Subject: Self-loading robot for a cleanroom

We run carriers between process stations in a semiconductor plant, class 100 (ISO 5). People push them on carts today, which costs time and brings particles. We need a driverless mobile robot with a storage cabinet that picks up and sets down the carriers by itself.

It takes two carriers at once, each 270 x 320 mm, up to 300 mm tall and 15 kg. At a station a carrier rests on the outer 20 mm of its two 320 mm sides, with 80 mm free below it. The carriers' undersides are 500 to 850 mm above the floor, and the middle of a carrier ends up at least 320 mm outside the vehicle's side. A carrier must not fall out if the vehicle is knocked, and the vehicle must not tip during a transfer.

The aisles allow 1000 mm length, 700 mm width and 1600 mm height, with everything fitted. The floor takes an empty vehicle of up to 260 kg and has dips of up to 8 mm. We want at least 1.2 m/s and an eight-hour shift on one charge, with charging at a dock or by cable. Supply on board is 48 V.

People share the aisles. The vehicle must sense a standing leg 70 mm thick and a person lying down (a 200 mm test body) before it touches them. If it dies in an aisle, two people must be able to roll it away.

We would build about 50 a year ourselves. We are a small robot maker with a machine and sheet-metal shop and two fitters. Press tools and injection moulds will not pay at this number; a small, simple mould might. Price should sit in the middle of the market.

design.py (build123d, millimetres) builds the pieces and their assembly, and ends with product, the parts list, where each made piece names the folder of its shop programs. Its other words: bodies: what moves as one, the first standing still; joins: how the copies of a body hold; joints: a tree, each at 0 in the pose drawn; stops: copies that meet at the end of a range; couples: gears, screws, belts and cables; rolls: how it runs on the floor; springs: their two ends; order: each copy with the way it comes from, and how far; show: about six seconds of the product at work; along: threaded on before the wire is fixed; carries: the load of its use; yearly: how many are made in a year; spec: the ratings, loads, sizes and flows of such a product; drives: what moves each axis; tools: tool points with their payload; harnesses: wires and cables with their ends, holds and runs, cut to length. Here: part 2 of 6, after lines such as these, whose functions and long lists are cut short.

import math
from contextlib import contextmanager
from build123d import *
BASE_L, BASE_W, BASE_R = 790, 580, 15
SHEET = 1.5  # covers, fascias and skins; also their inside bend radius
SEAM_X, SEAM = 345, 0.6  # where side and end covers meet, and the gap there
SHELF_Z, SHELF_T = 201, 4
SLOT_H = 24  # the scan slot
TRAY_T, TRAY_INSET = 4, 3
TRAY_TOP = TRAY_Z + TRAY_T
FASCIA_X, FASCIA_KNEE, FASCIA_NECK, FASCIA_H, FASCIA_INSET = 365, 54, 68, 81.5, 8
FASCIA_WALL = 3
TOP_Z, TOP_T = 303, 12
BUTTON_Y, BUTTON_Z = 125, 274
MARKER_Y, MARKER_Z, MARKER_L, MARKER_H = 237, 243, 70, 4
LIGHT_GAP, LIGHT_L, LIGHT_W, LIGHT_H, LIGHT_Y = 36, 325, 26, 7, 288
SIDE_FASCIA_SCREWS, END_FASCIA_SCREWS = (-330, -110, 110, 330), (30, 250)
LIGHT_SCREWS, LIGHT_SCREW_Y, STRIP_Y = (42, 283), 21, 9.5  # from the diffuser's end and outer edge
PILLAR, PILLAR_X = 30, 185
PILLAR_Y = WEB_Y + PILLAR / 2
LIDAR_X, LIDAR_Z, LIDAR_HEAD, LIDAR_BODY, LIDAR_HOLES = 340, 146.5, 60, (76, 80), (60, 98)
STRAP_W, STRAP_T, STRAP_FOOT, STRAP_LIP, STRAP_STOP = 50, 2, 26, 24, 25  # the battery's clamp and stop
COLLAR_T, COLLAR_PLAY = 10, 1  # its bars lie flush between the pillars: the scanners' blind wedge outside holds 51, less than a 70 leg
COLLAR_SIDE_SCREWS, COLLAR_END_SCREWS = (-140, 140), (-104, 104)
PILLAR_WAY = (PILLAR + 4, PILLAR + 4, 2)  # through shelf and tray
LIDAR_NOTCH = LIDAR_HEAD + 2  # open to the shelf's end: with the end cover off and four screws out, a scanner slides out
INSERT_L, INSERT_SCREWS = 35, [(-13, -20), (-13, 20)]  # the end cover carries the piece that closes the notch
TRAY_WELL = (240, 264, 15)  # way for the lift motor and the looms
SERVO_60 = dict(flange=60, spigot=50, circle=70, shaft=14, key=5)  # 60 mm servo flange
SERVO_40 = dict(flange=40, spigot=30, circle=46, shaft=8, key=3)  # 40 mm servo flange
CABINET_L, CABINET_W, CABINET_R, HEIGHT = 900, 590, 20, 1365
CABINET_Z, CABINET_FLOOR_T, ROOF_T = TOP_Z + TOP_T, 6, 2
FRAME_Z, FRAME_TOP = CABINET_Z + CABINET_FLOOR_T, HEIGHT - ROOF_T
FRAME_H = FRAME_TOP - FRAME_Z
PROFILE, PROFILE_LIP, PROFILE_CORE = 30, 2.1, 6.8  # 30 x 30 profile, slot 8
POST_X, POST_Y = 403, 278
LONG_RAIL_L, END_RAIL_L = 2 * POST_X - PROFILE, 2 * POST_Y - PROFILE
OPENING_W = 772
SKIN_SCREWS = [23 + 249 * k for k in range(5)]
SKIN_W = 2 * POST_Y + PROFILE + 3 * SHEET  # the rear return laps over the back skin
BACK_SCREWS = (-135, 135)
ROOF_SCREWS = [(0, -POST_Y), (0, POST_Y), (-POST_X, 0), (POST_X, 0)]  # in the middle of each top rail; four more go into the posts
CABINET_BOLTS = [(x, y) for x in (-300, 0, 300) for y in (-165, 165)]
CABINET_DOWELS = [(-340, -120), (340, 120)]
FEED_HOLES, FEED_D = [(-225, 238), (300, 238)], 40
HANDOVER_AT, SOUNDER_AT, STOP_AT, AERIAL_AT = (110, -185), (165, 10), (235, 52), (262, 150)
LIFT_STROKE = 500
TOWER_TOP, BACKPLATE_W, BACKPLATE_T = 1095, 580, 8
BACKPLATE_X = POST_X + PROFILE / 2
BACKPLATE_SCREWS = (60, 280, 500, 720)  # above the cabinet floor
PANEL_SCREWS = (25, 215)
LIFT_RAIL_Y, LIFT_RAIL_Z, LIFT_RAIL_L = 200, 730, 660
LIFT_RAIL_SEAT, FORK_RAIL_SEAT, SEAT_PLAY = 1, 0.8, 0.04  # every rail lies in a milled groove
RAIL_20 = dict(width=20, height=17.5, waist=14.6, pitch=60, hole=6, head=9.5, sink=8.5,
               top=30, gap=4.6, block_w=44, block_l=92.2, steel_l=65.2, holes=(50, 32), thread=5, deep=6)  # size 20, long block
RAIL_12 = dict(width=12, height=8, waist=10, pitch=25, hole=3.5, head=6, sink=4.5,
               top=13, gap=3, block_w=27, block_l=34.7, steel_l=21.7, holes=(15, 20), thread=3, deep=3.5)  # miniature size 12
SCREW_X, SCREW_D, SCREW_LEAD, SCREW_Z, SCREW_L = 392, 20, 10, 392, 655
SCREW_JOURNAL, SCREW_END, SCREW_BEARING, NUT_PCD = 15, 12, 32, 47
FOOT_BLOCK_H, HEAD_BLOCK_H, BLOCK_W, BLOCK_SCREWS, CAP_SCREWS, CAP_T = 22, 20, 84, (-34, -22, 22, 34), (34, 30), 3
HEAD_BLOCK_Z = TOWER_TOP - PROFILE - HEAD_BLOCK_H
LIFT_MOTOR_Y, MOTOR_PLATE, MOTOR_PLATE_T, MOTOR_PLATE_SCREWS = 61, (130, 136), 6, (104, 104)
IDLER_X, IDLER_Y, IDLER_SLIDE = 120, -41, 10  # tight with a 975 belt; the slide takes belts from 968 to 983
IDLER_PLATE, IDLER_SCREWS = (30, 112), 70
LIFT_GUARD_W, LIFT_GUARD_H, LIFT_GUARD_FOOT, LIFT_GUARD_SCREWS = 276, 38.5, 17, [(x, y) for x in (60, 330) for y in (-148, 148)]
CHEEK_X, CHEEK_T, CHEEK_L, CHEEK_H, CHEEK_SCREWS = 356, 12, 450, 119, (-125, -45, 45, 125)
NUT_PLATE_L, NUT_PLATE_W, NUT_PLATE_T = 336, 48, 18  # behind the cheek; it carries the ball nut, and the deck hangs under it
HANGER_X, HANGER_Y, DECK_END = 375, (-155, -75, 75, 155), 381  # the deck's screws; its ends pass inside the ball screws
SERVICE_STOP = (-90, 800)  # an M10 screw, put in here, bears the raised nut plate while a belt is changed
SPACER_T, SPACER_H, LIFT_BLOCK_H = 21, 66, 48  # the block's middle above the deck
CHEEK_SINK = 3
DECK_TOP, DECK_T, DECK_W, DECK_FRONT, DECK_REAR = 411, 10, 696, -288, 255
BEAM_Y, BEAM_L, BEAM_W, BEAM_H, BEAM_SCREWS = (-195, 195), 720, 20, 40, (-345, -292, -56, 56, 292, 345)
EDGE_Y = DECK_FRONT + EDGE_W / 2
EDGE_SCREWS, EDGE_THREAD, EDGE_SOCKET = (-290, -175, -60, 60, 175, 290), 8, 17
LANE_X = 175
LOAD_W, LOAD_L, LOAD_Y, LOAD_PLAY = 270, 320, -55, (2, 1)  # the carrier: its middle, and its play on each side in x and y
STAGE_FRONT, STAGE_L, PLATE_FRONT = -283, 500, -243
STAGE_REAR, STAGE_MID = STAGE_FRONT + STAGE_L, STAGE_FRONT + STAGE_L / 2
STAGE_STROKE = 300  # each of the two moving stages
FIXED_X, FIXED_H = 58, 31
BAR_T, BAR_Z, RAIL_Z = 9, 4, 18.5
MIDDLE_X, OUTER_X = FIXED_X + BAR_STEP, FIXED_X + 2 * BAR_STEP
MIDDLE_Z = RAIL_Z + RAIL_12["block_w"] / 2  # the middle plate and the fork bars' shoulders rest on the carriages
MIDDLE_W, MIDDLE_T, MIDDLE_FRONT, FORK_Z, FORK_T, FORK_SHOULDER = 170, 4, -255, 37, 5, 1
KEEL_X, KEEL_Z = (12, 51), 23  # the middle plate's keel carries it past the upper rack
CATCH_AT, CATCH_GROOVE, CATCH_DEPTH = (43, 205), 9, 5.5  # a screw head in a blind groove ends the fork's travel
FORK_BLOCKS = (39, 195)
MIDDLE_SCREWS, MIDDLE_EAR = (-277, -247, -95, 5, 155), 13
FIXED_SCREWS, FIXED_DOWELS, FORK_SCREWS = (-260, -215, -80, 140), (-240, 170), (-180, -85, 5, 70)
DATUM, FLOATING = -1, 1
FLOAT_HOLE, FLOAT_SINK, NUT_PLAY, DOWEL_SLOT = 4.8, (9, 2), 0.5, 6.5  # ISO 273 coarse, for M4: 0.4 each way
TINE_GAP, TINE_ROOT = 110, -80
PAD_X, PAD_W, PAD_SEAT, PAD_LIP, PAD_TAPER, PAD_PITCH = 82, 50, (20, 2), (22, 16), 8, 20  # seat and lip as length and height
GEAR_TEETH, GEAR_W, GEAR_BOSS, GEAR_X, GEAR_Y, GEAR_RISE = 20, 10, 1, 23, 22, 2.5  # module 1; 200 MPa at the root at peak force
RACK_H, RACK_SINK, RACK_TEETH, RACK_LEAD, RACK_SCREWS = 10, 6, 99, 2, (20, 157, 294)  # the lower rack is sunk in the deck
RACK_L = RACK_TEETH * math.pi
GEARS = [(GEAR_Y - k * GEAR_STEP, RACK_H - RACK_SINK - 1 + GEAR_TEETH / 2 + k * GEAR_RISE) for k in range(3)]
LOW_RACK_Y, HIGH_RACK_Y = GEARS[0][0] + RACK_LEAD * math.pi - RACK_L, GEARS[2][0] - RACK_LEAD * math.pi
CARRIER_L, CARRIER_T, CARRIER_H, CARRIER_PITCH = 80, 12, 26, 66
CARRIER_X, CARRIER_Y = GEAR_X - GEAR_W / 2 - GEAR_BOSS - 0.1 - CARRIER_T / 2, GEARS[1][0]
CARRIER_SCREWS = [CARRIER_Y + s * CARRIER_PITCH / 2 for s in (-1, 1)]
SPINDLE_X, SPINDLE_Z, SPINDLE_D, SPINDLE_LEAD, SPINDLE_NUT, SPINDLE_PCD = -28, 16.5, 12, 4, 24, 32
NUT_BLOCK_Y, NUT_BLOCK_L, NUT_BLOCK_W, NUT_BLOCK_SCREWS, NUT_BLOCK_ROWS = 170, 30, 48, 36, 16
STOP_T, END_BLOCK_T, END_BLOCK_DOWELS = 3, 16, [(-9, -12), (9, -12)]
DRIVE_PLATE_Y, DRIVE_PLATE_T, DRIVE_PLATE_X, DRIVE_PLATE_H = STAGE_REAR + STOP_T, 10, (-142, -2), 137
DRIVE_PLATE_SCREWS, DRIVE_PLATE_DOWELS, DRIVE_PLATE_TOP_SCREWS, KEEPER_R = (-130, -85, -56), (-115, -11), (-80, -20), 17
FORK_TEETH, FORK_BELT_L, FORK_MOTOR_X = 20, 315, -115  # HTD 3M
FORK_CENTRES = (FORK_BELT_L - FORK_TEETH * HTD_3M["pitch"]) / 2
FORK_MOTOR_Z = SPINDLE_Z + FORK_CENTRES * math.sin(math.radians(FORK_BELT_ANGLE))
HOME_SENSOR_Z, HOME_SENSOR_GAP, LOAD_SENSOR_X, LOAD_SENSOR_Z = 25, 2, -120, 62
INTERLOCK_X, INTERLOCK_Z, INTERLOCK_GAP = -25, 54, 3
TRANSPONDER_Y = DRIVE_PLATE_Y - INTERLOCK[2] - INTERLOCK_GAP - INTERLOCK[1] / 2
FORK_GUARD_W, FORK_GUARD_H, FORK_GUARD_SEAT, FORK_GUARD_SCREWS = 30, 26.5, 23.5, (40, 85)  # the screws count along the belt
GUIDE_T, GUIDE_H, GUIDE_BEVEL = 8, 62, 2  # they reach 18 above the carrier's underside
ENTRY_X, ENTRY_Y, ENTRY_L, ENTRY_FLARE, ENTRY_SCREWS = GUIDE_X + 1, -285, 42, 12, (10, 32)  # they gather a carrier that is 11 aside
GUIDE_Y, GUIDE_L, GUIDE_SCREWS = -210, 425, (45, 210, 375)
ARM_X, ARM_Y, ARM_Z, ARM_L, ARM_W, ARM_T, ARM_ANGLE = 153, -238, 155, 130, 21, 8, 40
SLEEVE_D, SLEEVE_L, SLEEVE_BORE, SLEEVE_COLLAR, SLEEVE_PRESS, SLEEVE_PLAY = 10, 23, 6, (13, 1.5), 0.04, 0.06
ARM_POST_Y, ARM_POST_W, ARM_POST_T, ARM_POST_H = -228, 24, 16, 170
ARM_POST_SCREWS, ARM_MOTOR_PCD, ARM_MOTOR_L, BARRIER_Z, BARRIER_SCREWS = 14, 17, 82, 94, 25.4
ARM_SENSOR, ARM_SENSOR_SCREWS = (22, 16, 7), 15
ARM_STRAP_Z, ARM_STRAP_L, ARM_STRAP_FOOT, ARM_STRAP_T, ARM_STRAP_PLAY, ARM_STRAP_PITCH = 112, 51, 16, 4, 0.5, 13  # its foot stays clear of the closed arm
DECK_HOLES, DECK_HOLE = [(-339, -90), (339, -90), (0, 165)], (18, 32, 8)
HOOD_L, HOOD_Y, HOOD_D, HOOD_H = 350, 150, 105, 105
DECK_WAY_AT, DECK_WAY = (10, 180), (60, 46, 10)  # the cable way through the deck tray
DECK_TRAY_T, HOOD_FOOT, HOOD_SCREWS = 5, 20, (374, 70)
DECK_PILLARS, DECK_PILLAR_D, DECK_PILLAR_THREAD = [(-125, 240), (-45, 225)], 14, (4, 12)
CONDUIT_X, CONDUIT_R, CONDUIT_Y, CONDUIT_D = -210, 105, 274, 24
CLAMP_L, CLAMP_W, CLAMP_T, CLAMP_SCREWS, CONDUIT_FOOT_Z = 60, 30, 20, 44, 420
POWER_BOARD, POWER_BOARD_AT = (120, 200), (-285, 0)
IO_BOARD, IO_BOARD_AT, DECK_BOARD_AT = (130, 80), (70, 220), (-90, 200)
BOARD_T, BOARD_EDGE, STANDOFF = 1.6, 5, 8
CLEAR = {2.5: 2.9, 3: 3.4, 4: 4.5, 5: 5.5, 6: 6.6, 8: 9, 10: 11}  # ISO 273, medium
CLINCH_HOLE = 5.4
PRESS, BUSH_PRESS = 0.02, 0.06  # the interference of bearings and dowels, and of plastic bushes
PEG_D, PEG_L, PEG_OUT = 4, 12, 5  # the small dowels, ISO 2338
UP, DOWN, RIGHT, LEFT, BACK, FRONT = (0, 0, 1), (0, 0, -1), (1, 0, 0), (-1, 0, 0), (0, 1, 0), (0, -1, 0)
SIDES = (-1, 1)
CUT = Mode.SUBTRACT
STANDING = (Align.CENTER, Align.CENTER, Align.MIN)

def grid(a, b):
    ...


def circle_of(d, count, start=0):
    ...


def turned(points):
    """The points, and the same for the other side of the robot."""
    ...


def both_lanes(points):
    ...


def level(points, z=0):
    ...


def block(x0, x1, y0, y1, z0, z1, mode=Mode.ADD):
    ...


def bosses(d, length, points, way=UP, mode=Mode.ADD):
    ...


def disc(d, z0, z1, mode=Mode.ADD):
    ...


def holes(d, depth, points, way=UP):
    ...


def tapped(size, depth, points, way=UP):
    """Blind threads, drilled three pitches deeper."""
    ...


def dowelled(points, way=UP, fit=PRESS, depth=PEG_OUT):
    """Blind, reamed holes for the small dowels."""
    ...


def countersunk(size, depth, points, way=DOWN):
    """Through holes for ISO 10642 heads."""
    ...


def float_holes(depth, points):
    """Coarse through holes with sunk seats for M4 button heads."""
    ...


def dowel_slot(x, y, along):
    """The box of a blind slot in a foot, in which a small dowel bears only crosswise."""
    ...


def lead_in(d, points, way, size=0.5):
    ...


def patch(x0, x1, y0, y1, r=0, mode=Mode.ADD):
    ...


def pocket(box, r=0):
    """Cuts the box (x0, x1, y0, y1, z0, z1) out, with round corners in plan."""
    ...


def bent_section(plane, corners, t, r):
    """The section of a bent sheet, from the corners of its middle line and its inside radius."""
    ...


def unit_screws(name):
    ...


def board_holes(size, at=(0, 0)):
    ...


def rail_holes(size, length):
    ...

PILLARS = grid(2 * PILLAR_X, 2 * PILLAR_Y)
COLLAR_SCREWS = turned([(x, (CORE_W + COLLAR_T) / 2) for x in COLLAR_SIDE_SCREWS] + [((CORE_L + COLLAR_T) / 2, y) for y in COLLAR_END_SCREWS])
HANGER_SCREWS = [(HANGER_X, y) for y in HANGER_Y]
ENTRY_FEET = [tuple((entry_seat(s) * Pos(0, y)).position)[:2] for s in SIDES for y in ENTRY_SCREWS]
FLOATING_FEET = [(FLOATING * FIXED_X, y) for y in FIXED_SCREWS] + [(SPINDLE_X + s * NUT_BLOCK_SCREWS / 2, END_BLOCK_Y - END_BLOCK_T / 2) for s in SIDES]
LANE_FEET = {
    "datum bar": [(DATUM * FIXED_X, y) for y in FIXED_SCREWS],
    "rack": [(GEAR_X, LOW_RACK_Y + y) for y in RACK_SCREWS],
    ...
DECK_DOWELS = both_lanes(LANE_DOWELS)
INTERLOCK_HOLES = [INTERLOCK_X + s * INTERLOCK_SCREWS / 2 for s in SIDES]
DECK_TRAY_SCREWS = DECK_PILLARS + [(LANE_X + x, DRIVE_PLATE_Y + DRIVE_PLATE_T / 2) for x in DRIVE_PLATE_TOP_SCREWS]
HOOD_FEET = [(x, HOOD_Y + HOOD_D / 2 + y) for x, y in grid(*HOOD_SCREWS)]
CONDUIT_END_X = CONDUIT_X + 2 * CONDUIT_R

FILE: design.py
def make_shelf_insert():
    """Closes the shelf's notch in front of a scanner; x = 0 is its outer edge."""
    side = LIDAR_NOTCH / 2 - SEAM
    with BuildPart() as insert:
        with BuildSketch():
            patch(-INSERT_L, 0, -side, side, 1)
            with Locations((LIDAR_X - BASE_L / 2, 0)):
                Circle(LIDAR_NOTCH / 2, mode=CUT)
        extrude(amount=SHELF_T)
        holes(3, SHELF_T, level(INSERT_SCREWS))
    return insert.part


def make_diffuser():
    with BuildPart() as diffuser:
        with BuildSketch(Plane.YZ) as section:
            patch(0, LIGHT_W, 0, LIGHT_H)
            chamfer(section.vertices().group_by(Axis.Y)[-1], 1.5)
            patch(STRIP_Y - 5.5, STRIP_Y + 5.5, 0, 3, mode=CUT)
        extrude(amount=LIGHT_L)
        holes(CLEAR[3], LIGHT_H, [(x, LIGHT_SCREW_Y, 0) for x in LIGHT_SCREWS])
    return diffuser.part


def collar_bar(length, screws):
    with BuildPart() as bar:
        Box(length, COLLAR_T, SLOT_H, align=STANDING)
        holes(CLEAR[4], SLOT_H, [(x, 0, 0) for x in screws])
    return bar.part


def make_collar_side():
    return collar_bar(2 * (PILLAR_X - COLLAR_PLAY) - PILLAR, COLLAR_SIDE_SCREWS)


def make_collar_end():
    return collar_bar(2 * (PILLAR_Y - COLLAR_PLAY) - PILLAR, COLLAR_END_SCREWS)


TRAY_UNITS = ("Lift drive", "Converter", "Safety controller", "Computer")


def make_tray():
    with BuildPart() as tray:
        with BuildSketch():
            RectangleRounded(BASE_L - 2 * TRAY_INSET, BASE_W - 2 * TRAY_INSET, BASE_R - TRAY_INSET)
            RectangleRounded(*TRAY_WELL, mode=CUT)
            with Locations(*PILLARS):
                RectangleRounded(*PILLAR_WAY, mode=CUT)
        extrude(amount=TRAY_T)
        holes(CLEAR[4], TRAY_T, level(COLLAR_SCREWS))
        holes(4, TRAY_T, level([p for name in TRAY_UNITS for p in unit_screws(name)]))
        holes(3, TRAY_T, level(board_holes(POWER_BOARD, POWER_BOARD_AT) + board_holes(IO_BOARD, IO_BOARD_AT)))
    return tray.part


FASCIA_SCREW_Z = TOP_Z + TOP_T / 2 - TRAY_TOP


def make_side_fascia():
    """y = 0 is the outer face, z = 0 the lower edge."""
    m = SHEET / 2
    with BuildPart() as fascia:
        corners = [(14, m), (m, m), (m, FASCIA_KNEE), (FASCIA_INSET + m, FASCIA_NECK), (FASCIA_INSET + m, FASCIA_H)]
        extrude(bent_section(Plane.YZ, corners, SHEET, SHEET), amount=FASCIA_X - SEAM, both=True)
        holes(CLEAR[4], SHEET, [(x, FASCIA_INSET, FASCIA_SCREW_Z) for x in SIDE_FASCIA_SCREWS], BACK)
    return fascia.part


def end_fascia(side):
    """Half of a black end panel; x = 0 is its outer face. In two halves to fit the printer"""
    with BuildPart() as fascia:
        for low, high, mode in ((0, FASCIA_INSET, Mode.ADD), (FASCIA_WALL, FASCIA_INSET + SHEET, CUT)):
            for z, inset in ((0, low), (FASCIA_KNEE, low), (FASCIA_NECK, high), (FASCIA_H, high)):
                with BuildSketch(Plane.XY.offset(z)):
                    patch(inset - BASE_L, -inset, inset - BASE_W / 2, BASE_W / 2 - inset, BASE_R - inset)
            loft(ruled=True, mode=mode)
        block(-14, -2, 0, side * (BASE_W / 2 - BASE_R), 0, FASCIA_WALL)  # foot on the tray
        for y in (2, 70, 180):  # ribs
            block(-10, -2, side * (y - 1), side * (y + 1), 1, FASCIA_KNEE)
        block(0.4 - TRAY_INSET, 0, 0, side * (BASE_W / 2 - BASE_R), -FASCIA_WALL, 0)  # this lip leads a push on a button into the tray's edge
        block(FASCIA_X - BASE_L / 2, 0, side * 0.15, side * BASE_W / 2, -FASCIA_WALL, FASCIA_H, Mode.INTERSECT)
        holes(22.4, FASCIA_WALL, [(0, side * BUTTON_Y, BUTTON_Z - TRAY_TOP)], LEFT)
        with Locations((0, side * MARKER_Y, MARKER_Z - TRAY_TOP)):
            Box(2 * FASCIA_WALL, MARKER_L + 0.4, MARKER_H + 0.4, mode=CUT)
        holes(CLEAR[4], SHEET, [(-FASCIA_INSET, side * y, FASCIA_SCREW_Z) for y in END_FASCIA_SCREWS], LEFT)
    return fascia.part


def make_end_fascia_left():
    return end_fascia(1)


def make_end_fascia_right():
    with BuildPart() as fascia:
        add(mirror(end_fascia(1), Plane.XZ, mode=Mode.PRIVATE))
    return fascia.part


def floor_openings(t, play=0):
    """What passes through both the top plate and the cabinet floor."""
    holes(96, t, [(0, LIFT_MOTOR_Y, 0)])
    holes(FEED_D + play, t, level(FEED_HOLES))


def make_top_plate():
    inset = FASCIA_INSET + SHEET
    with BuildPart() as plate:
        with BuildSketch():
            RectangleRounded(BASE_L - 2 * inset, BASE_W - 2 * inset, BASE_R - FASCIA_INSET)
        extrude(amount=TOP_T)
        floor_openings(TOP_T, 2)
        holes(CLEAR[10], TOP_T, level(PILLARS))
        holes(20, 6, level(PILLARS, TOP_T), DOWN)  # the screws float by 0.5 on the welded pillars
        holes(10, TOP_T, level(CABINET_BOLTS))
        holes(8 - PRESS, TOP_T, level(CABINET_DOWELS))
        holes(CLEAR[8], TOP_T, level(MOTOR_PLATE_FEET + IDLER_FEET + BUFFERS))  # room for the tips of screws and studs
        for s in SIDES:
            tapped(4, 9, [(x, s * (BASE_W / 2 - inset), TOP_T / 2) for x in SIDE_FASCIA_SCREWS], (0, -s, 0))
            tapped(4, 9, [(s * (BASE_L / 2 - inset), k * y, TOP_T / 2) for k in SIDES for y in END_FASCIA_SCREWS], (-s, 0, 0))
    return plate.part


# ================================================================ cabinet
POSTS = grid(2 * POST_X, 2 * POST_Y)
BUFFERS = [(s * 320, y) for s in SIDES for y in BEAM_Y]
MOTOR_PLATE_FEET = [(x, LIFT_MOTOR_Y + y) for x, y in grid(*MOTOR_PLATE_SCREWS)]
IDLER_FEET = [(x, IDLER_Y + y) for x, y in grid(2 * IDLER_X, IDLER_SCREWS)]


def make_cabinet_floor():
    with BuildPart() as floor:
        with BuildSketch():
            RectangleRounded(CABINET_L, CABINET_W, CABINET_R)
        extrude(amount=CABINET_FLOOR_T)
        floor_openings(CABINET_FLOOR_T)
        holes(CLEAR[10], CABINET_FLOOR_T, level(CABINET_BOLTS))
        holes(8.1, CABINET_FLOOR_T, level(CABINET_DOWELS))
        countersunk(8, CABINET_FLOOR_T, level(POSTS), UP)
        holes(6, CABINET_FLOOR_T, level(BUFFERS + IDLER_FEET))
        holes(5, CABINET_FLOOR_T, level(MOTOR_PLATE_FEET))
        holes(4, CABINET_FLOOR_T, level(turned(LIFT_GUARD_SCREWS)))
    return floor.part


def profile_section():
    face, lip = PROFILE / 2, PROFILE / 2 - PROFILE_LIP
    slot = [(face, 4.1), (lip, 4.1), (lip, 8.25), (9.8, 8.25), (6, 4.45)]
    with BuildSketch() as section:
        RectangleRounded(PROFILE, PROFILE, 2)
        with PolarLocations(0, 4):
            Polygon(*slot, *[(x, -y) for x, y in slot[::-1]], align=None, mode=CUT)
        Circle(PROFILE_CORE / 2, mode=CUT)
    return section.sketch


PROFILE_THREAD, KEY_HOLE = 20, 7
LONG_RAIL_Z, END_RAIL_Z = (PROFILE / 2, FRAME_H - PROFILE / 2), (TOWER_TOP - PROFILE / 2 - FRAME_Z, FRAME_H - PROFILE / 2)
POST_THREADS = [(0, UP, 12), (FRAME_H, DOWN, 15)]  # foot and top; their screws stop short of the rails' key holes


def make_post():
    with BuildPart() as post:
        extrude(profile_section(), amount=FRAME_H)
        for z, way, depth in POST_THREADS:
            holes(8, depth, [(0, 0, z)], way)
        holes(KEY_HOLE, PROFILE, [(-PROFILE / 2, 0, z) for z in LONG_RAIL_Z], RIGHT)  # the key reaches the rails' screws
        holes(KEY_HOLE, PROFILE, [(0, -PROFILE / 2, z) for z in END_RAIL_Z], BACK)
    return post.part


def frame_rail(length):
    with BuildPart() as rail:
        extrude(profile_section(), amount=length / 2, both=True)
        for s in SIDES:
            holes(8, PROFILE_THREAD, [(0, 0, s * length / 2)], (0, 0, -s))
    return rail.part


def make_long_rail():
    return frame_rail(LONG_RAIL_L)


def make_end_rail():
    return frame_rail(END_RAIL_L)


def make_end_skin():
    """x = 0 is the outer face."""
    m, side, edge = SHEET / 2, (SKIN_W - SHEET) / 2, (OPENING_W - CABINET_L) / 2
    with BuildPart() as skin:
        extrude(bent_section(Plane.XY, [(edge, -side), (-m, -side), (-m, side), (edge, side)], SHEET, CABINET_R - SHEET), amount=FRAME_H)
        holes(CLEAR[4], SKIN_W, [(POST_X - CABINET_L / 2, -SKIN_W / 2, z) for z in SKIN_SCREWS], BACK)
    return skin.part


def make_back_skin():
    with BuildPart() as skin:
        block(-BACKPLATE_X, BACKPLATE_X, 0, SHEET, 0, FRAME_H)
        holes(CLEAR[4], SHEET, [(s * POST_X, 0, z) for s in SIDES for z in SKIN_SCREWS] + [(x, 0, z) for x in BACK_SCREWS for z in LONG_RAIL_Z], BACK)
    return skin.part


def make_roof():
    with BuildPart() as roof:
        with BuildSketch():
            RectangleRounded(CABINET_L, CABINET_W, CABINET_R)
        extrude(amount=ROOF_T)
        holes(CLEAR[6], ROOF_T, level(ROOF_SCREWS))
        holes(CLEAR[8], ROOF_T, level(POSTS))
        holes(16.5, ROOF_T, level([HANDOVER_AT, SOUNDER_AT, STOP_AT, AERIAL_AT]))
    return roof.part


def make_inner_panel():
    with BuildPart() as panel:
        block(0, SHEET, -BACKPLATE_W / 2, BACKPLATE_W / 2, SEAM, FRAME_TOP - TOWER_TOP - SEAM)
        holes(CLEAR[4], SHEET, [(0, s * POST_Y, z) for s in SIDES for z in PANEL_SCREWS], RIGHT)
    return panel.part


# ================================================================ lift
LIMIT_Y, LIMIT_Z = 42, (DECK_TOP + 5, DECK_TOP + LIFT_STROKE + NUT_PLATE_T - 5)  # the sensors see the nut plate's back
LIMIT_WAY, LIMIT_WAY_D = (232, 352), 24  # their leads pass the backplate here
BLOCK_SCREW_Z = (SCREW_Z - FOOT_BLOCK_H + 7, HEAD_BLOCK_Z + HEAD_BLOCK_H / 2)
LIFT_GROOVES = [(0, LIFT_RAIL_SEAT, *[s * LIFT_RAIL_Y + k * (RAIL_20["width"] + SEAT_PLAY) / 2 for k in SIDES],
                 *[LIFT_RAIL_Z - FRAME_Z + k * (LIFT_RAIL_L / 2 + 7) for k in SIDES]) for s in SIDES]


def make_backplate():
    """x = 0 is the rails' face, z = 0 the lower edge."""
    with BuildPart() as plate:
        with BuildSketch(Plane.YZ):
            patch(-BACKPLATE_W / 2, BACKPLATE_W / 2, 0, TOWER_TOP - FRAME_Z, 3)
            patch(-45, 45, -10, 42, 8, CUT)  # room for the pulley
        extrude(amount=BACKPLATE_T)
        with BuildSketch(Plane.YZ):
            for groove in LIFT_GROOVES:
                patch(*groove[2:], 6)
        extrude(amount=LIFT_RAIL_SEAT, mode=CUT)
        holes(5, BACKPLATE_T, [(0, s * LIFT_RAIL_Y, LIFT_RAIL_Z + z - FRAME_Z) for s in SIDES for z in rail_holes(RAIL_20, LIFT_RAIL_L)], RIGHT)
        holes(CLEAR[6], BACKPLATE_T, [(0, s * POST_Y, z) for s in SIDES for z in BACKPLATE_SCREWS], RIGHT)
        holes(CLEAR[5], BACKPLATE_T, [(0, y, z - FRAME_Z) for y in BLOCK_SCREWS for z in BLOCK_SCREW_Z], RIGHT)
        holes(LIMIT_WAY_D, BACKPLATE_T, [(0, LIMIT_WAY[0], LIMIT_WAY[1] - FRAME_Z)], RIGHT)
        holes(8, BACKPLATE_T, [(0, LIMIT_Y, z - FRAME_Z) for z in LIMIT_Z], RIGHT)  # M8 x 1
        holes(10, BACKPLATE_T, [(0, SERVICE_STOP[0], SERVICE_STOP[1] - FRAME_Z)], RIGHT)
    return plate.part


BLOCK_BACK = BACKPLATE_X - SCREW_X


def make_foot_block():
    """Holds the screw's fixed bearings; z = 0 is its top."""
    with BuildPart() as body:
        block(-BLOCK_BACK, BLOCK_BACK, -BLOCK_W / 2, BLOCK_W / 2, -FOOT_BLOCK_H, 0)
        disc(27, -FOOT_BLOCK_H, 0, CUT)
        disc(SCREW_BEARING, -18, 0, CUT)
        lead_in(SCREW_BEARING, [(0, 0, 0)], DOWN)
        tapped(4, 7, level(grid(*CAP_SCREWS)), DOWN)
        tapped(5, 14, [(BLOCK_BACK, y, BLOCK_SCREW_Z[0] - SCREW_Z) for y in BLOCK_SCREWS], LEFT)
    return body.part


def make_bearing_cap():
    with BuildPart() as cap:
        with BuildSketch():
            RectangleRounded(48, 44, 5)
            Circle(27 / 2, mode=CUT)
        extrude(amount=CAP_T)
        holes(CLEAR[4], CAP_T, level(grid(*CAP_SCREWS)))
    return cap.part


def make_head_block():
    """Holds the floating bearing, and stops the lift; z = 0 is its underside."""
    with BuildPart() as body:
        block(-42, BLOCK_BACK, -BLOCK_W / 2, BLOCK_W / 2, 0, HEAD_BLOCK_H)
        disc(27, 0, HEAD_BLOCK_H, CUT)
        disc(SCREW_BEARING - PRESS, 0, 12, CUT)
        lead_in(SCREW_BEARING - PRESS, [(0, 0, 0)], UP)
        tapped(5, 14, [(BLOCK_BACK, y, HEAD_BLOCK_H / 2) for y in BLOCK_SCREWS], LEFT)
    return body.part


def make_lift_motor_plate():
    with BuildPart() as plate:
        with BuildSketch():
            RectangleRounded(*MOTOR_PLATE, 8)
        extrude(amount=MOTOR_PLATE_T)
        disc(SERVO_60["spigot"], 0, MOTOR_PLATE_T, CUT)
        holes(5, MOTOR_PLATE_T, level(circle_of(SERVO_60["circle"], 4, 45)))
        holes(CLEAR[5], MOTOR_PLATE_T, level(grid(*MOTOR_PLATE_SCREWS)))
    return plate.part


def make_idler_plate():
    """Slides along y to tighten one belt."""
    with BuildPart() as plate:
        with BuildSketch():
            RectangleRounded(*IDLER_PLATE, 6)
            with Locations(*[(0, s * IDLER_SCREWS / 2) for s in SIDES]):
                SlotCenterToCenter(2 * IDLER_SLIDE, CLEAR[6], rotation=90, mode=CUT)
        extrude(amount=MOTOR_PLATE_T)
        disc(8, 0, MOTOR_PLATE_T, CUT)
    return plate.part


def make_lift_guard():
    """Covers one belt, from the motor to the backplate."""
    m, side = SHEET / 2, LIFT_GUARD_W / 2
    half = [(side - m, LIFT_GUARD_H - m), (side - m, m), (side + LIFT_GUARD_FOOT, m)]
    with BuildPart() as guard:
        section = bent_section(Plane.YZ.offset(SEAM), [(-y, z) for y, z in half[::-1]] + half, SHEET, SHEET)
        extrude(section, amount=BACKPLATE_X - 2 * SEAM, dir=RIGHT)
        block(SCREW_X - BLOCK_BACK - 2, BACKPLATE_X, -BLOCK_W / 2 - 2, BLOCK_W / 2 + 2, 0, LIFT_GUARD_H, CUT)  # it lifts off past the foot block
        holes(CLEAR[4], SHEET, level(LIFT_GUARD_SCREWS))
    return guard.part


LIFT_BLOCK_SCREWS = [(s * LIFT_RAIL_Y + y, LIFT_BLOCK_H + z) for s in SIDES for z, y in grid(*RAIL_20["holes"])]


def make_cheek():
    with BuildPart() as cheek:
        with BuildSketch(Plane.YZ) as side:
            patch(-CHEEK_L / 2, CHEEK_L / 2, 0, CHEEK_H)
            chamfer(side.vertices().group_by(Axis.Y)[-1], 30)
        extrude(amount=CHEEK_T)
        holes(CLEAR[5], CHEEK_T, [(0, y, z) for y, z in LIFT_BLOCK_SCREWS], RIGHT)
        holes(9.5, CHEEK_SINK, [(0, y, z) for y, z in LIFT_BLOCK_SCREWS], RIGHT)
        holes(CLEAR[6], CHEEK_T, [(0, y, NUT_PLATE_T / 2) for y in CHEEK_SCREWS], RIGHT)
        tapped(6, 10, [(CHEEK_T / 2, 0, CHEEK_H)], DOWN)
    return cheek.part


def make_nut_plate():
    """About the ball screw; z = 0 lies on the deck."""
    face = CHEEK_X + CHEEK_T - SCREW_X
    with BuildPart() as plate:
        block(face, face + NUT_PLATE_W, -NUT_PLATE_L / 2, NUT_PLATE_L / 2, 0, NUT_PLATE_T)
        disc(SCREW_D + 4, 0, NUT_PLATE_T, CUT)
        tapped(6, 12, level(circle_of(NUT_PCD, 4, 45), NUT_PLATE_T), DOWN)
        holes(CLEAR[6], NUT_PLATE_T, [(x - SCREW_X, y, 0) for x, y in HANGER_SCREWS])
        tapped(6, 15, [(face, y, NUT_PLATE_T / 2) for y in CHEEK_SCREWS], RIGHT)
    return plate.part


def make_block_spacer():
    with BuildPart() as spacer:
        Box(SPACER_H, RAIL_20["block_w"], SPACER_T, align=STANDING)
        holes(CLEAR[5], SPACER_T, level(grid(*RAIL_20["holes"])))
    return spacer.part


RACK_GROOVES = [(*[s * LANE_X + GEAR_X + k * (GEAR_W / 2 + 0.1) for k in SIDES], LOW_RACK_Y - 2, LOW_RACK_Y + RACK_L + 2, -RACK_SINK, 0) for s in SIDES]


def make_deck():
    """z = 0 is its top."""
    with BuildPart() as deck:
        with BuildSketch() as plan:
            patch(-DECK_W / 2, DECK_W / 2, DECK_FRONT, DECK_REAR)
            Rectangle(2 * DECK_END, CHEEK_L)
            fillet(plan.vertices(), 5)
            with Locations(*DECK_HOLES):
                RectangleRounded(*DECK_HOLE, mode=CUT)
        extrude(amount=-DECK_T)
        for groove in RACK_GROOVES:
            pocket(groove, 2)
        holes(PEG_D - PRESS, DECK_T, level(DECK_DOWELS), DOWN)
        holes(6, DECK_T, level(turned(HANGER_SCREWS) + [(x, y) for x in BEAM_SCREWS for y in BEAM_Y]), DOWN)
        holes(CLEAR[4], DECK_T, level(both_lanes(sum(LANE_FEET.values(), [])) + DECK_PILLARS), DOWN)
        holes(FLOAT_HOLE, DECK_T, level(both_lanes(FLOATING_FEET)), DOWN)
        countersunk(4, DECK_T, level(both_lanes(ENTRY_FEET), -DECK_T), UP)  # flush, over the switch edge
        countersunk(4, DECK_T, [(x, EDGE_Y, 0) for x in EDGE_SCREWS])
        holes(CLEAR[8], DECK_T, [(0, EDGE_Y, 0)], DOWN)  # the switch edge's M8 socket
    return deck.part


def make_deck_beam():
    with BuildPart() as beam:
        Box(BEAM_L, BEAM_W, BEAM_H, align=STANDING)
        holes(CLEAR[6], BEAM_H, [(x, 0, 0) for x in BEAM_SCREWS])
        holes(11, 24, [(x, 0, 0) for x in BEAM_SCREWS])
    return beam.part


# ================================================================ forks
FORK_RAIL_HOLES = [STAGE_MID + y for y in rail_holes(RAIL_12, STAGE_L)]
FORK_RAIL_SCREWS = FORK_RAIL_HOLES[::2] + FORK_RAIL_HOLES[-1:]
FORK_BLOCK_SCREWS = [(y + a, RAIL_Z + b) for y in FORK_BLOCKS for a, b in grid(*RAIL_12["holes"])]

BAR_GROOVES = {s: (s * (BAR_T / 2 - FORK_RAIL_SEAT), s * BAR_T / 2, STAGE_FRONT, STAGE_REAR, *[RAIL_Z + k * (RAIL_12["width"] + SEAT_PLAY) / 2 for k in SIDES])
               for s in SIDES}  # on both faces, so that one bar serves left and right
BAR_REBATES = {s: (s * BAR_T / 2, s * (BAR_T / 2 + FORK_SHOULDER), PLATE_FRONT, STAGE_REAR, BAR_Z, MIDDLE_Z) for s in SIDES}
BAR_SLOT, END_BLOCK_SLOTS = dowel_slot(0, FIXED_DOWELS[1], BACK), [dowel_slot(x, y, RIGHT) for x, y in END_BLOCK_DOWELS]


def rail_bar(z0, z1):
    block(-BAR_T / 2, BAR_T / 2, STAGE_FRONT, STAGE_REAR, z0, z1)
    for groove in BAR_GROOVES.values():
        block(*groove, CUT)
    holes(3, BAR_T, [(-BAR_T / 2, y, RAIL_Z) for y in FORK_RAIL_SCREWS], RIGHT)


def make_fixed_bar():
    with BuildPart() as bar:
        rail_bar(0, FIXED_H)
        tapped(4, 12, [(0, y, 0) for y in FIXED_SCREWS])
        dowelled([(0, FIXED_DOWELS[0], 0)])
        pocket(BAR_SLOT, 1.5)
    return bar.part


def make_middle_bar():
    with BuildPart() as bar:
        rail_bar(BAR_Z, MIDDLE_Z)
        holes(CLEAR[3], BAR_T, [(-BAR_T / 2, y, z) for y, z in FORK_BLOCK_SCREWS], RIGHT)
        tapped(4, 9.5, [(0, y, MIDDLE_Z) for y in MIDDLE_SCREWS], DOWN)
    return bar.part


def make_fork_bar():
    with BuildPart() as bar:
        block(-BAR_T / 2 - FORK_SHOULDER, BAR_T / 2 + FORK_SHOULDER, PLATE_FRONT, STAGE_REAR, BAR_Z, FORK_Z)
        for rebate in BAR_REBATES.values():
            block(*rebate, CUT)
        holes(CLEAR[3], BAR_T, [(-BAR_T / 2, y, z) for y, z in FORK_BLOCK_SCREWS], RIGHT)
        tapped(4, 9.5, [(0, y, FORK_Z) for y in FORK_SCREWS], DOWN)
    return bar.part


NUT_BLOCK_FEET = [(SPINDLE_X + x, NUT_BLOCK_Y + NUT_BLOCK_L / 2 + y) for x, y in grid(NUT_BLOCK_SCREWS, NUT_BLOCK_ROWS)]
MIDDLE_TOP = MIDDLE_Z + MIDDLE_T
MIDDLE_PLATE_SCREWS = {s: [(s * MIDDLE_X, y) for y in MIDDLE_SCREWS] for s in SIDES}
KEEL_REBATES = [(x0, x1, STAGE_FRONT, y, KEEL_Z, MIDDLE_Z) for x0, x1, y in (
    (-MIDDLE_W / 2, KEEL_X[0], STAGE_REAR), (KEEL_X[1], MIDDLE_W / 2, STAGE_REAR), (*KEEL_X, MIDDLE_FRONT))]
EAR_GAP = (MIDDLE_EAR - MIDDLE_W / 2, MIDDLE_W / 2 - MIDDLE_EAR, STAGE_FRONT - 5, MIDDLE_FRONT, MIDDLE_Z, MIDDLE_TOP)
RACK_CHANNEL = (GEAR_X - GEAR_W / 2 - 1, GEAR_X + GEAR_W / 2 + 1, MIDDLE_FRONT, STAGE_REAR, FORK_Z - RACK_H - 1, MIDDLE_TOP)
GEAR_POCKET = (0, GEAR_X + 12, CARRIER_Y - CARRIER_L / 2 - 2, CARRIER_Y + CARRIER_L / 2 + 2, KEEL_Z, MIDDLE_Z)
CATCH_WAY = (CATCH_AT[0] - CATCH_GROOVE / 2, CATCH_AT[0] + CATCH_GROOVE / 2, CATCH_AT[1] - STAGE_STROKE - CATCH_GROOVE / 2, CATCH_AT[1] + CATCH_GROOVE / 2,
             MIDDLE_TOP - CATCH_DEPTH, MIDDLE_TOP)


def make_middle_plate():
    with BuildPart() as plate:
        block(-MIDDLE_W / 2, MIDDLE_W / 2, STAGE_FRONT, STAGE_REAR, KEEL_Z, MIDDLE_TOP)
        for cut in (*KEEL_REBATES, RACK_CHANNEL):
            pocket(cut)
        for cut in (GEAR_POCKET, CATCH_WAY, EAR_GAP):
            pocket(cut, 4)
        countersunk(4, MIDDLE_T, level(MIDDLE_PLATE_SCREWS[DATUM] + [(CARRIER_X, y) for y in CARRIER_SCREWS], MIDDLE_TOP))
        float_holes(MIDDLE_T, level(MIDDLE_PLATE_SCREWS[FLOATING] + NUT_BLOCK_FEET, MIDDLE_TOP))
    return plate.part


FORK_PLATE_SCREWS = {s: [(s * OUTER_X, y) for y in FORK_SCREWS] for s in SIDES}
HIGH_RACK_SCREWS = [(GEAR_X, HIGH_RACK_Y + y) for y in RACK_SCREWS]
PADS = [Pos(0, LOAD_Y) * Rot(0, 0, turn) * Pos(s * PAD_X, LOAD_L / 2 + LOAD_PLAY[1]) for turn in (0, 180) for s in SIDES]
PAD_HOLES = [(s * PAD_PITCH / 2, (PAD_TAPER + PAD_LIP[0]) / 2) for s in SIDES]
PAD_SCREWS = [tuple((pad * Pos(x, y)).position)[:2] for pad in PADS for x, y in PAD_HOLES]
PAD_STEP = (-PAD_W / 2, PAD_W / 2, -PAD_SEAT[0], 0, PAD_SEAT[1], PAD_LIP[1])


def make_fork_plate():
    with BuildPart() as plate:
        with BuildSketch() as plan:
            patch(-OUTER_X - 8.5, OUTER_X + 8.5, PLATE_FRONT, STAGE_REAR)
            patch(GEAR_X - 10, GEAR_X + 10, 0, HIGH_RACK_Y + RACK_L)  # tail over the rack
            patch(-TINE_GAP / 2, TINE_GAP / 2, PLATE_FRONT, TINE_ROOT, mode=CUT)
            fillet(plan.vertices(), 4)
        extrude(amount=FORK_T)
        countersunk(4, FORK_T, level(FORK_PLATE_SCREWS[DATUM] + HIGH_RACK_SCREWS, FORK_T))
        float_holes(FORK_T, level(FORK_PLATE_SCREWS[FLOATING], FORK_T))
        holes(4, FORK_T, level(PAD_SCREWS + [(x, TRANSPONDER_Y) for x in INTERLOCK_HOLES]))
        holes(5, FORK_T, level([CATCH_AT]))
    return plate.part


def make_load_pad():
    """Four of them make a nest: the carrier slides down the tapers onto the seats, and the lips at y = 0 hold its front and back."""
    with BuildPart() as pad:
        block(-PAD_W / 2, PAD_W / 2, -PAD_SEAT[0], PAD_LIP[0], 0, PAD_LIP[1])
        pocket(PAD_STEP)
        chamfer(pad.edges().filter_by(Axis.X).group_by(Axis.Z)[-1].sort_by(Axis.Y)[0], PAD_TAPER)
        countersunk(4, PAD_LIP[1], level(PAD_HOLES, PAD_LIP[1]))
    return pad.part


def make_gear_carrier():
    with BuildPart() as carrier:
        block(-CARRIER_T / 2, CARRIER_T / 2, CARRIER_Y - CARRIER_L / 2, CARRIER_Y + CARRIER_L / 2, MIDDLE_Z - CARRIER_H, MIDDLE_Z)
        holes(6, CARRIER_T, [(-CARRIER_T / 2, y, z) for y, z in GEARS], RIGHT)
        tapped(4, 9.5, [(0, y, MIDDLE_Z) for y in CARRIER_SCREWS], DOWN)
    return carrier.part


def make_nut_block():
    """About the screw, which runs along y."""
    with BuildPart() as body:
        block(-NUT_BLOCK_W / 2, NUT_BLOCK_W / 2, 0, NUT_BLOCK_L, 1 - SPINDLE_Z, MIDDLE_Z - SPINDLE_Z)
        holes(SPINDLE_NUT + NUT_PLAY, NUT_BLOCK_L, [(0, 0, 0)], BACK)
        lead_in(SPINDLE_NUT + NUT_PLAY, [(0, NUT_BLOCK_L, 0)], FRONT)
        tapped(4, 12, [(x, NUT_BLOCK_L, z) for x, z in circle_of(SPINDLE_PCD, 4, 45)], FRONT)
        tapped(4, 9, [(x - SPINDLE_X, y - NUT_BLOCK_Y, MIDDLE_Z - SPINDLE_Z) for x, y in NUT_BLOCK_FEET], DOWN)
    return body.part


def make_end_block():
    """Holds the fork screw's floating bearing, and stops the middle stage; y = 0 is its rear face."""
    with BuildPart() as body:
        block(-NUT_BLOCK_W / 2, NUT_BLOCK_W / 2, -END_BLOCK_T, 0, 0, FIXED_H)
        holes(18, END_BLOCK_T, [(0, 0, SPINDLE_Z)], FRONT)
        holes(22, 9, [(0, 0, SPINDLE_Z)], FRONT)  # bearing 608
        lead_in(22, [(0, 0, SPINDLE_Z)], FRONT)
        tapped(4, 12, [(s * NUT_BLOCK_SCREWS / 2, -END_BLOCK_T / 2, 0) for s in SIDES])
        for slot in END_BLOCK_SLOTS:  # the dowels take the stop's push, and leave the block free across the lane
            pocket(slot, 1.5)
    return body.part


FORK_MOTOR_SCREWS = [(FORK_MOTOR_X + x, FORK_MOTOR_Z + z) for x, z in circle_of(SERVO_40["circle"], 4, 45)]
FORK_GUARD_FEET = [(SPINDLE_X + (FORK_MOTOR_X - SPINDLE_X) * a / FORK_CENTRES, SPINDLE_Z + (FORK_MOTOR_Z - SPINDLE_Z) * a / FORK_CENTRES) for a in FORK_GUARD_SCREWS]
KEEPERS = [(SPINDLE_X + s * KEEPER_R, SPINDLE_Z) for s in SIDES]


def make_drive_plate():
    """Carries the fork motor and the screw's fixed bearing; y = 0 is its front face."""
    t = DRIVE_PLATE_T
    with BuildPart() as plate:
        with BuildSketch(Plane.XZ):
            patch(*DRIVE_PLATE_X, 0, DRIVE_PLATE_H, 3)
        extrude(amount=-t)
        holes(18, t, [(SPINDLE_X, t, SPINDLE_Z)], FRONT)
        holes(22, 7, [(SPINDLE_X, t, SPINDLE_Z)], FRONT)  # bearing 608
        holes(4, t, [(x, t, z) for x, z in KEEPERS + FORK_GUARD_FEET] + [(x, t, INTERLOCK_Z) for x in INTERLOCK_HOLES], FRONT)
        holes(SERVO_40["spigot"] + 2, t, [(FORK_MOTOR_X, t, FORK_MOTOR_Z)], FRONT)  # play to tighten the belt
        holes(5.2, t, [(x, t, z) for x, z in FORK_MOTOR_SCREWS], FRONT)
        holes(8, t, [(-OUTER_X, t, HOME_SENSOR_Z), (LOAD_SENSOR_X, t, LOAD_SENSOR_Z)], FRONT)  # M8 x 1
        tapped(4, 12, [(x, t / 2, 0) for x in DRIVE_PLATE_SCREWS])
        dowelled([(x, t / 2, 0) for x in DRIVE_PLATE_DOWELS])
        tapped(4, 9, [(x, t / 2, DRIVE_PLATE_H) for x in DRIVE_PLATE_TOP_SCREWS], DOWN)
    return plate.part


def make_bearing_keeper():
    with BuildPart() as keeper:
        with BuildSketch():
            RectangleRounded(2 * KEEPER_R + 12, 28, 5)
            Circle(9, mode=CUT)
        extrude(amount=SHEET)
        holes(CLEAR[4], SHEET, [(s * KEEPER_R, 0, 0) for s in SIDES])
    return keeper.part


def make_fork_guard():
    """Covers the belt, which runs along x; its two bosses stand on the drive plate at z = 0."""
    feet = [(x, 0) for x in FORK_GUARD_SCREWS]
    with BuildPart() as guard:
        for wall, mode in ((0, Mode.ADD), (SHEET, CUT)):
            with BuildSketch(Plane.XY.offset(5)):
                with Locations((FORK_CENTRES / 2, 0)):
                    SlotCenterToCenter(FORK_CENTRES, FORK_GUARD_W - 2 * wall)
            extrude(amount=FORK_GUARD_H - 5 - wall, mode=mode)
        bosses(12, FORK_GUARD_H, level(feet))
        holes(CLEAR[4], FORK_GUARD_H, level(feet))
        holes(8.5, FORK_GUARD_H, level(feet, FORK_GUARD_SEAT))
    return guard.part


def make_entry_guide():
    with BuildPart() as guide:
        with BuildSketch(Plane.YZ) as side:
            patch(0, ENTRY_L, 0, GUIDE_H)
            fillet(side.vertices().group_by(Axis.Y)[-1], 3)
        extrude(amount=GUIDE_T / 2, both=True)
        tapped(4, 12, [(0, y, 0) for y in ENTRY_SCREWS])
    return guide.part


def make_side_guide():
    with BuildPart() as guide:
        block(-GUIDE_T / 2, GUIDE_T / 2, 0, GUIDE_L, 0, GUIDE_H)
        chamfer(guide.edges().filter_by(Axis.Z).group_by(Axis.Y)[0], GUIDE_BEVEL)
        tapped(4, 12, [(0, y, 0) for y in GUIDE_SCREWS])
    return guide.part


ARM_STRAP_BACK = ARM_POST_Y - ARM_Y + ARM_STRAP_PLAY  # from the post's face to the strap's tongue
ARM_STRAP_SCREWS = [(s * ARM_STRAP_PITCH / 2, ARM_STRAP_Z + ARM_STRAP_FOOT / 2) for s in SIDES]


def make_arm_post():
    """y = 0 is its front face."""
    motor_screws = [(0, 0, ARM_Z + s * ARM_MOTOR_PCD / 2) for s in SIDES]
    with BuildPart() as post:
        block(-ARM_POST_W / 2, ARM_POST_W / 2, 0, ARM_POST_T, 0, ARM_POST_H)
        holes(SLEEVE_D, ARM_POST_T, [(0, 0, ARM_Z)], BACK)
        lead_in(SLEEVE_D, [(0, 0, ARM_Z)], BACK, 0.3)
        holes(12, 2.5, [(0, ARM_POST_T, ARM_Z)], FRONT)  # the motor's pilot
        holes(CLEAR[2.5], ARM_POST_T, motor_screws, BACK)
        holes(4.8, 3.5, motor_screws, BACK)
        holes(CLEAR[8], ARM_POST_T, [(0, 0, BARRIER_Z)], BACK)  # the barrier's M8 socket
        holes(14, 8, [(0, ARM_POST_T, BARRIER_Z)], FRONT)  # room for its plug's coupling nut
        tapped(3, 6, [(s * ARM_SENSOR_SCREWS / 2, ARM_POST_T / 2, ARM_POST_H) for s in SIDES], DOWN)
        tapped(3, 7, [(0, 0, BARRIER_Z + s * BARRIER_SCREWS / 2) for s in SIDES], BACK)
        tapped(4, 11, [(x, 0, z) for x, z in ARM_STRAP_SCREWS], BACK)
        tapped(4, 12, [(s * ARM_POST_SCREWS / 2, ARM_POST_T / 2, 0) for s in SIDES])
    return post.part


def make_retaining_arm():
    with BuildPart() as arm:
        with BuildSketch():
            with Locations((ARM_L / 2, 0)):
                SlotCenterToCenter(ARM_L, ARM_W)
        extrude(amount=ARM_T)
        disc(SLEEVE_D, 0, ARM_T, CUT)
        holes(4, ARM_W / 2, [(0, ARM_W / 2, ARM_T / 2)], FRONT)  # set screw on the shaft's flat
    return arm.part


def make_arm_sleeve():
    """Pressed into the arm from z = 0 up to its collar; it leads a push on the arm into the post, past the motor's shaft."""
    with BuildPart() as sleeve:
        disc(SLEEVE_D + SLEEVE_PRESS, 0, ARM_T)
        disc(SLEEVE_COLLAR[0], ARM_T, ARM_T + SLEEVE_COLLAR[1])
        disc(SLEEVE_D - SLEEVE_PLAY, ARM_T, SLEEVE_L)
        ends = sleeve.edges().filter_by(GeomType.CIRCLE).sort_by(Axis.Z)
        chamfer([ends[0], ends[-1]], 0.5)
        disc(SLEEVE_BORE, 0, SLEEVE_L, CUT)
        holes(CLEAR[4], SLEEVE_D, [(0, 0, ARM_T / 2)], BACK)  # the set screw passes here
    return sleeve.part


def make_arm_strap():
    """Its foot stands on the post's face at y = 0, and its tongue keeps the arm from being pulled out; z = 0 is its lower edge."""
    side, front = ARM_POST_W / 2, -ARM_STRAP_BACK - ARM_STRAP_T
    screws = [(x, front, z - ARM_STRAP_Z) for x, z in ARM_STRAP_SCREWS]
    with BuildPart() as strap:
        block(-side, side, front, 0, 0, ARM_STRAP_L)
        block(-side, side, -ARM_STRAP_BACK, 0, ARM_STRAP_FOOT, ARM_STRAP_L, CUT)
        holes(CLEAR[4], -front, screws, BACK)
        holes(8, ARM_STRAP_T, screws, BACK)
    return strap.part


def make_deck_pillar():
    with BuildPart() as pillar:
        disc(DECK_PILLAR_D, 0, DRIVE_PLATE_H)
        tapped(*DECK_PILLAR_THREAD, [(0, 0, 0)])
        tapped(*DECK_PILLAR_THREAD, [(0, 0, DRIVE_PLATE_H)], DOWN)
    return pillar.part


def make_deck_tray():
    with BuildPart() as tray:
        with BuildSketch() as plan:
            patch(-HOOD_L / 2 - HOOD_FOOT, HOOD_L / 2 + HOOD_FOOT, HOOD_Y, HOOD_Y + HOOD_D)
            patch(CONDUIT_END_X - CLAMP_L / 2, CONDUIT_END_X + CLAMP_L / 2, HOOD_Y + 10, CONDUIT_Y + 10)  # lug for the conduit's end
            fillet(plan.vertices(), 3)
            patch(CONDUIT_END_X - 15, CONDUIT_END_X + 15, CONDUIT_Y - 15, CONDUIT_Y + 30, 10, CUT)
            with Locations(DECK_WAY_AT):
                RectangleRounded(*DECK_WAY, mode=CUT)
        extrude(amount=DECK_TRAY_T)
        holes(CLEAR[4], DECK_TRAY_T, level(DECK_TRAY_SCREWS))
        holes(4, DECK_TRAY_T, level(HOOD_FEET + unit_screws("Fork drive") + [(CONDUIT_END_X + s * CLAMP_SCREWS / 2, CONDUIT_Y) for s in SIDES]))
        holes(3, DECK_TRAY_T, level(board_holes(IO_BOARD, DECK_BOARD_AT)))
    return tray.part


def make_hood():
    """Open at the back for the cables; y = 0 is its front face."""
    m = SHEET / 2
    half = [(HOOD_L / 2 - m, HOOD_H - m), (HOOD_L / 2 - m, m), (HOOD_L / 2 + HOOD_FOOT, m)]
    with BuildPart() as hood:
        extrude(bent_section(Plane.XZ.offset(-2 * SHEET), [(-x, z) for x, z in half[::-1]] + half, SHEET, SHEET), amount=HOOD_D - 2 * SHEET, dir=BACK)
        extrude(bent_section(Plane.YZ, [(m, 0.5), (m, HOOD_H - m), (10, HOOD_H - m)], SHEET, SHEET), amount=HOOD_L / 2 - 2 * SHEET - 0.5, both=True)
        block(-HOOD_L / 2, SHEET - HOOD_L / 2, HOOD_D - 42, HOOD_D, 9, 45, CUT)  # way in for the left fork's cables
        holes(CLEAR[4], SHEET, [(x, y - HOOD_Y, 0) for x, y in HOOD_FEET])
    return hood.part


CONDUIT_STAND_SCREWS = (-56, 56)


def make_conduit_stand():
    """Stands on the rear sill and carries the conduit's fixed end."""
    m, high, leg = STRAP_T / 2, CONDUIT_FOOT_Z - FRAME_Z - PROFILE, CLAMP_L / 2 + 12
    half = [(leg, high - m), (leg, m), (leg + 22, m)]
    with BuildPart() as stand:
        extrude(bent_section(Plane.XZ, [(-x, z) for x, z in half[::-1]] + half, STRAP_T, STRAP_T), amount=CLAMP_W / 2, both=True)
        holes(20, STRAP_T, [(0, 0, high)], DOWN)
        holes(CLINCH_HOLE, STRAP_T, [(s * CLAMP_SCREWS / 2, 0, high) for s in SIDES], DOWN)
        holes(CLEAR[4], STRAP_T, [(x, POST_Y - CONDUIT_Y, 0) for x in CONDUIT_STAND_SCREWS])
    return stand.part


def bare_board(size):
    with BuildPart() as board:
        Box(*size, BOARD_T, align=STANDING)
        holes(3.2, BOARD_T, level(board_holes(size)))
    return board.part


def make_power_board():
    return bare_board(POWER_BOARD)


def make_io_board():
    return bare_board(IO_BOARD)


# ================================================================ standard parts
HEX_KEY = {2.5: 2, 3: 2.5, 4: 3, 5: 4, 6: 5, 8: 6, 10: 8}
CAP_HEAD = {2.5: 4.5, 3: 5.5, 4: 7, 5: 8.5, 6: 10, 8: 13, 10: 16}
BUTTON_HEAD = {3: 5.7, 4: 7.6, 6: 10.5, 8: 14, 10: 17.5}


def hexagon(flats, z):
    with BuildSketch(Plane.XY.offset(z)) as sketch:
        RegularPolygon(flats / 2, 6, major_radius=False)
    return sketch.sketch


def make_cap_screw(size, length):
    """ISO 4762"""
    with BuildPart() as screw:
        disc(CAP_HEAD[size], 0, size)
        disc(size, -length, 0)
        extrude(hexagon(HEX_KEY[size], size), amount=-0.55 * size, mode=CUT)
    return screw.part


def make_button_screw(size, length):
    """ISO 7380"""
    r, high = BUTTON_HEAD[size] / 2, 0.55 * size
    with BuildPart() as screw:
        with BuildSketch(Plane.XZ):
            Polygon((0, -length), (size / 2, -length), (size / 2, 0), (r, 0), (0.9 * r, 0.4 * high), (0.45 * r, high), (0, high), align=None)
        revolve(axis=Axis.Z)
        extrude(hexagon(0.625 * size, high), amount=-0.6 * high, mode=CUT)
    return screw.part


def make_sunk_screw(size, length):
    """ISO 10642"""
    with BuildPart() as screw:
        with BuildSketch(Plane.XZ):
            Polygon((0, -length), (size / 2, -length), (size / 2, -0.62 * size), (1.12 * size, 0), (0, 0), align=None)
        revolve(axis=Axis.Z)
        extrude(hexagon(0.6 * size, 0), amount=-0.44 * size, mode=CUT)
    return screw.part


def make_set_screw(size, length):
    """ISO 4026"""
    with BuildPart() as screw:
        disc(size, -length, 0)
        chamfer(screw.edges().sort_by(Axis.Z)[0], 0.12 * size)
        extrude(hexagon(size / 2, 0), amount=-0.39 * length, mode=CUT)
    return screw.part


def make_nut(size, flats, high):
    with BuildPart() as nut:
        extrude(hexagon(flats, 0), amount=high)
        disc(size, 0, high, CUT)
    return nut.part


def make_ring(bore, outside, high):
    with BuildPart() as ring:
        disc(outside, 0, high)
        disc(bore, 0, high, CUT)
    return ring.part


def make_outer_ring(inner, outside, wide):
    """A bearing's outer ring, with its seals."""
    with BuildPart() as ring:
        disc(outside, 0, wide)
        holes(outside - 4, 0.3, [(0, 0, 0), (0, 0, wide - 0.3)])
        disc(inner + 0.1, 0, wide, CUT)
    return ring.part


def make_pin(d, z0, z1):
    with BuildPart() as pin:
        disc(d, z0, z1)
        chamfer(pin.edges().filter_by(GeomType.CIRCLE), 0.6)
    return pin.part


def make_clinch_nut():
    with BuildPart() as nut:
        disc(7.9, 0, 2)
        disc(CLINCH_HOLE, -0.9, 0)
        disc(4, -0.9, 2, CUT)
    return nut.part


def make_hammer_nut(size):
    """For a slot 8 that runs along x; its shoulders lie on z = 0."""
    with BuildPart() as nut:
        with BuildSketch(Plane.YZ):
            Polygon((-8, 0), (-8, -2.4), (-6.2, -4.2), (6.2, -4.2), (8, -2.4), (8, 0), (3.9, 0), (3.9, 1.6), (-3.9, 1.6), (-3.9, 0), align=None)
        extrude(amount=3.9, both=True)
        disc(size, -4.2, 1.6, CUT)
    return nut.part


def make_lock_nut():
    """Hexagon bearing nut with a round collar, M15 x 1; z = 0 bears on the inner ring."""
    with BuildPart() as nut:
        disc(20, -5, 0)
        extrude(hexagon(22, -5), amount=-7)
        disc(SCREW_JOURNAL, -12, 0, CUT)
    return nut.part


EXTERNAL_CIRCLIP_T = 1  # ring thickness
EXTERNAL_CIRCLIP_LUG = 3.7  # height of the lugs, across the ring
EXTERNAL_CIRCLIP_B = 2.2  # ring's width opposite the gap
EXTERNAL_CIRCLIP_HOLE = 1.7  # plier holes
EXTERNAL_CIRCLIP_WIDE = 3.4  # width of a lug, along the ring
EXTERNAL_CIRCLIP_GROOVE = 15.2  # groove diameter
EXTERNAL_CIRCLIP_GAP = 3.3  # gap between the lugs, fitted


def make_external_circlip_ring():
    inner = EXTERNAL_CIRCLIP_GROOVE / 2  # it sits on the groove's floor
    across = EXTERNAL_CIRCLIP_GAP / 2 + EXTERNAL_CIRCLIP_WIDE / 2  # from the middle to a plier hole
    with BuildPart() as ring:
        with BuildSketch() as flat:
            with Locations((0, 0.2 * EXTERNAL_CIRCLIP_B)):
                Circle(inner + 0.8 * EXTERNAL_CIRCLIP_B)  # off centre: the ring thins towards its lugs
            with Locations((-across, -0.6 * inner), (across, -0.6 * inner)):
                Rectangle(EXTERNAL_CIRCLIP_WIDE, inner + EXTERNAL_CIRCLIP_LUG, align=(Align.CENTER, Align.MAX))
            Circle(inner + EXTERNAL_CIRCLIP_LUG, mode=Mode.INTERSECT)
            Circle(inner, mode=Mode.SUBTRACT)
            Rectangle(EXTERNAL_CIRCLIP_GAP, inner + 2 * EXTERNAL_CIRCLIP_LUG, align=(Align.CENTER, Align.MAX), mode=Mode.SUBTRACT)
            fillet(flat.vertices(), 0.15 * EXTERNAL_CIRCLIP_B)
            down = math.sqrt((inner + EXTERNAL_CIRCLIP_LUG - EXTERNAL_CIRCLIP_HOLE) ** 2 - across**2)
            with Locations((-across, -down), (across, -down)):
                Circle(EXTERNAL_CIRCLIP_HOLE / 2, mode=Mode.SUBTRACT)  # for the pliers
        extrude(amount=EXTERNAL_CIRCLIP_T)
    return ring.part


def make_flanged_bush(bore, outside, length, flange, press=BUSH_PRESS):
    """Its flange stands on z = 0."""
    with BuildPart() as bush:
        disc(flange, 0, 1)
        disc(outside + press, 1 - length, 0)
        disc(bore + 0.04, 1 - length, 1, CUT)
    return bush.part


def make_standoff():
    with BuildPart() as standoff:
        extrude(hexagon(5.5, 0), amount=STANDOFF)
        disc(3, -5, 0)
        disc(3, STANDOFF - 6, STANDOFF, CUT)
    return standoff.part


def make_buffer(d, high, stud):
    with BuildPart() as buffer:
        disc(d, 0, high)
        fillet(buffer.edges().sort_by(Axis.Z)[-1], 2)
        disc(6, -stud, 0)
    return buffer.part


def make_stop_pad():
    with BuildPart() as pad:
        with Locations((0, 0, -STOP_T)):
            Cone(4.2, 5, STOP_T, align=STANDING)
    return pad.part


def make_gear_pin():
    """Shoulder screw; the shoulder's end lies on z = 0."""
    shoulder = GEAR_W + GEAR_BOSS + 0.2
    with BuildPart() as pin:
        disc(6, -9.5, 0)
        disc(7.97, 0, shoulder)
        disc(13, shoulder, shoulder + 5.5)
        extrude(hexagon(4, shoulder + 5.5), amount=-3, mode=CUT)
    return pin.part
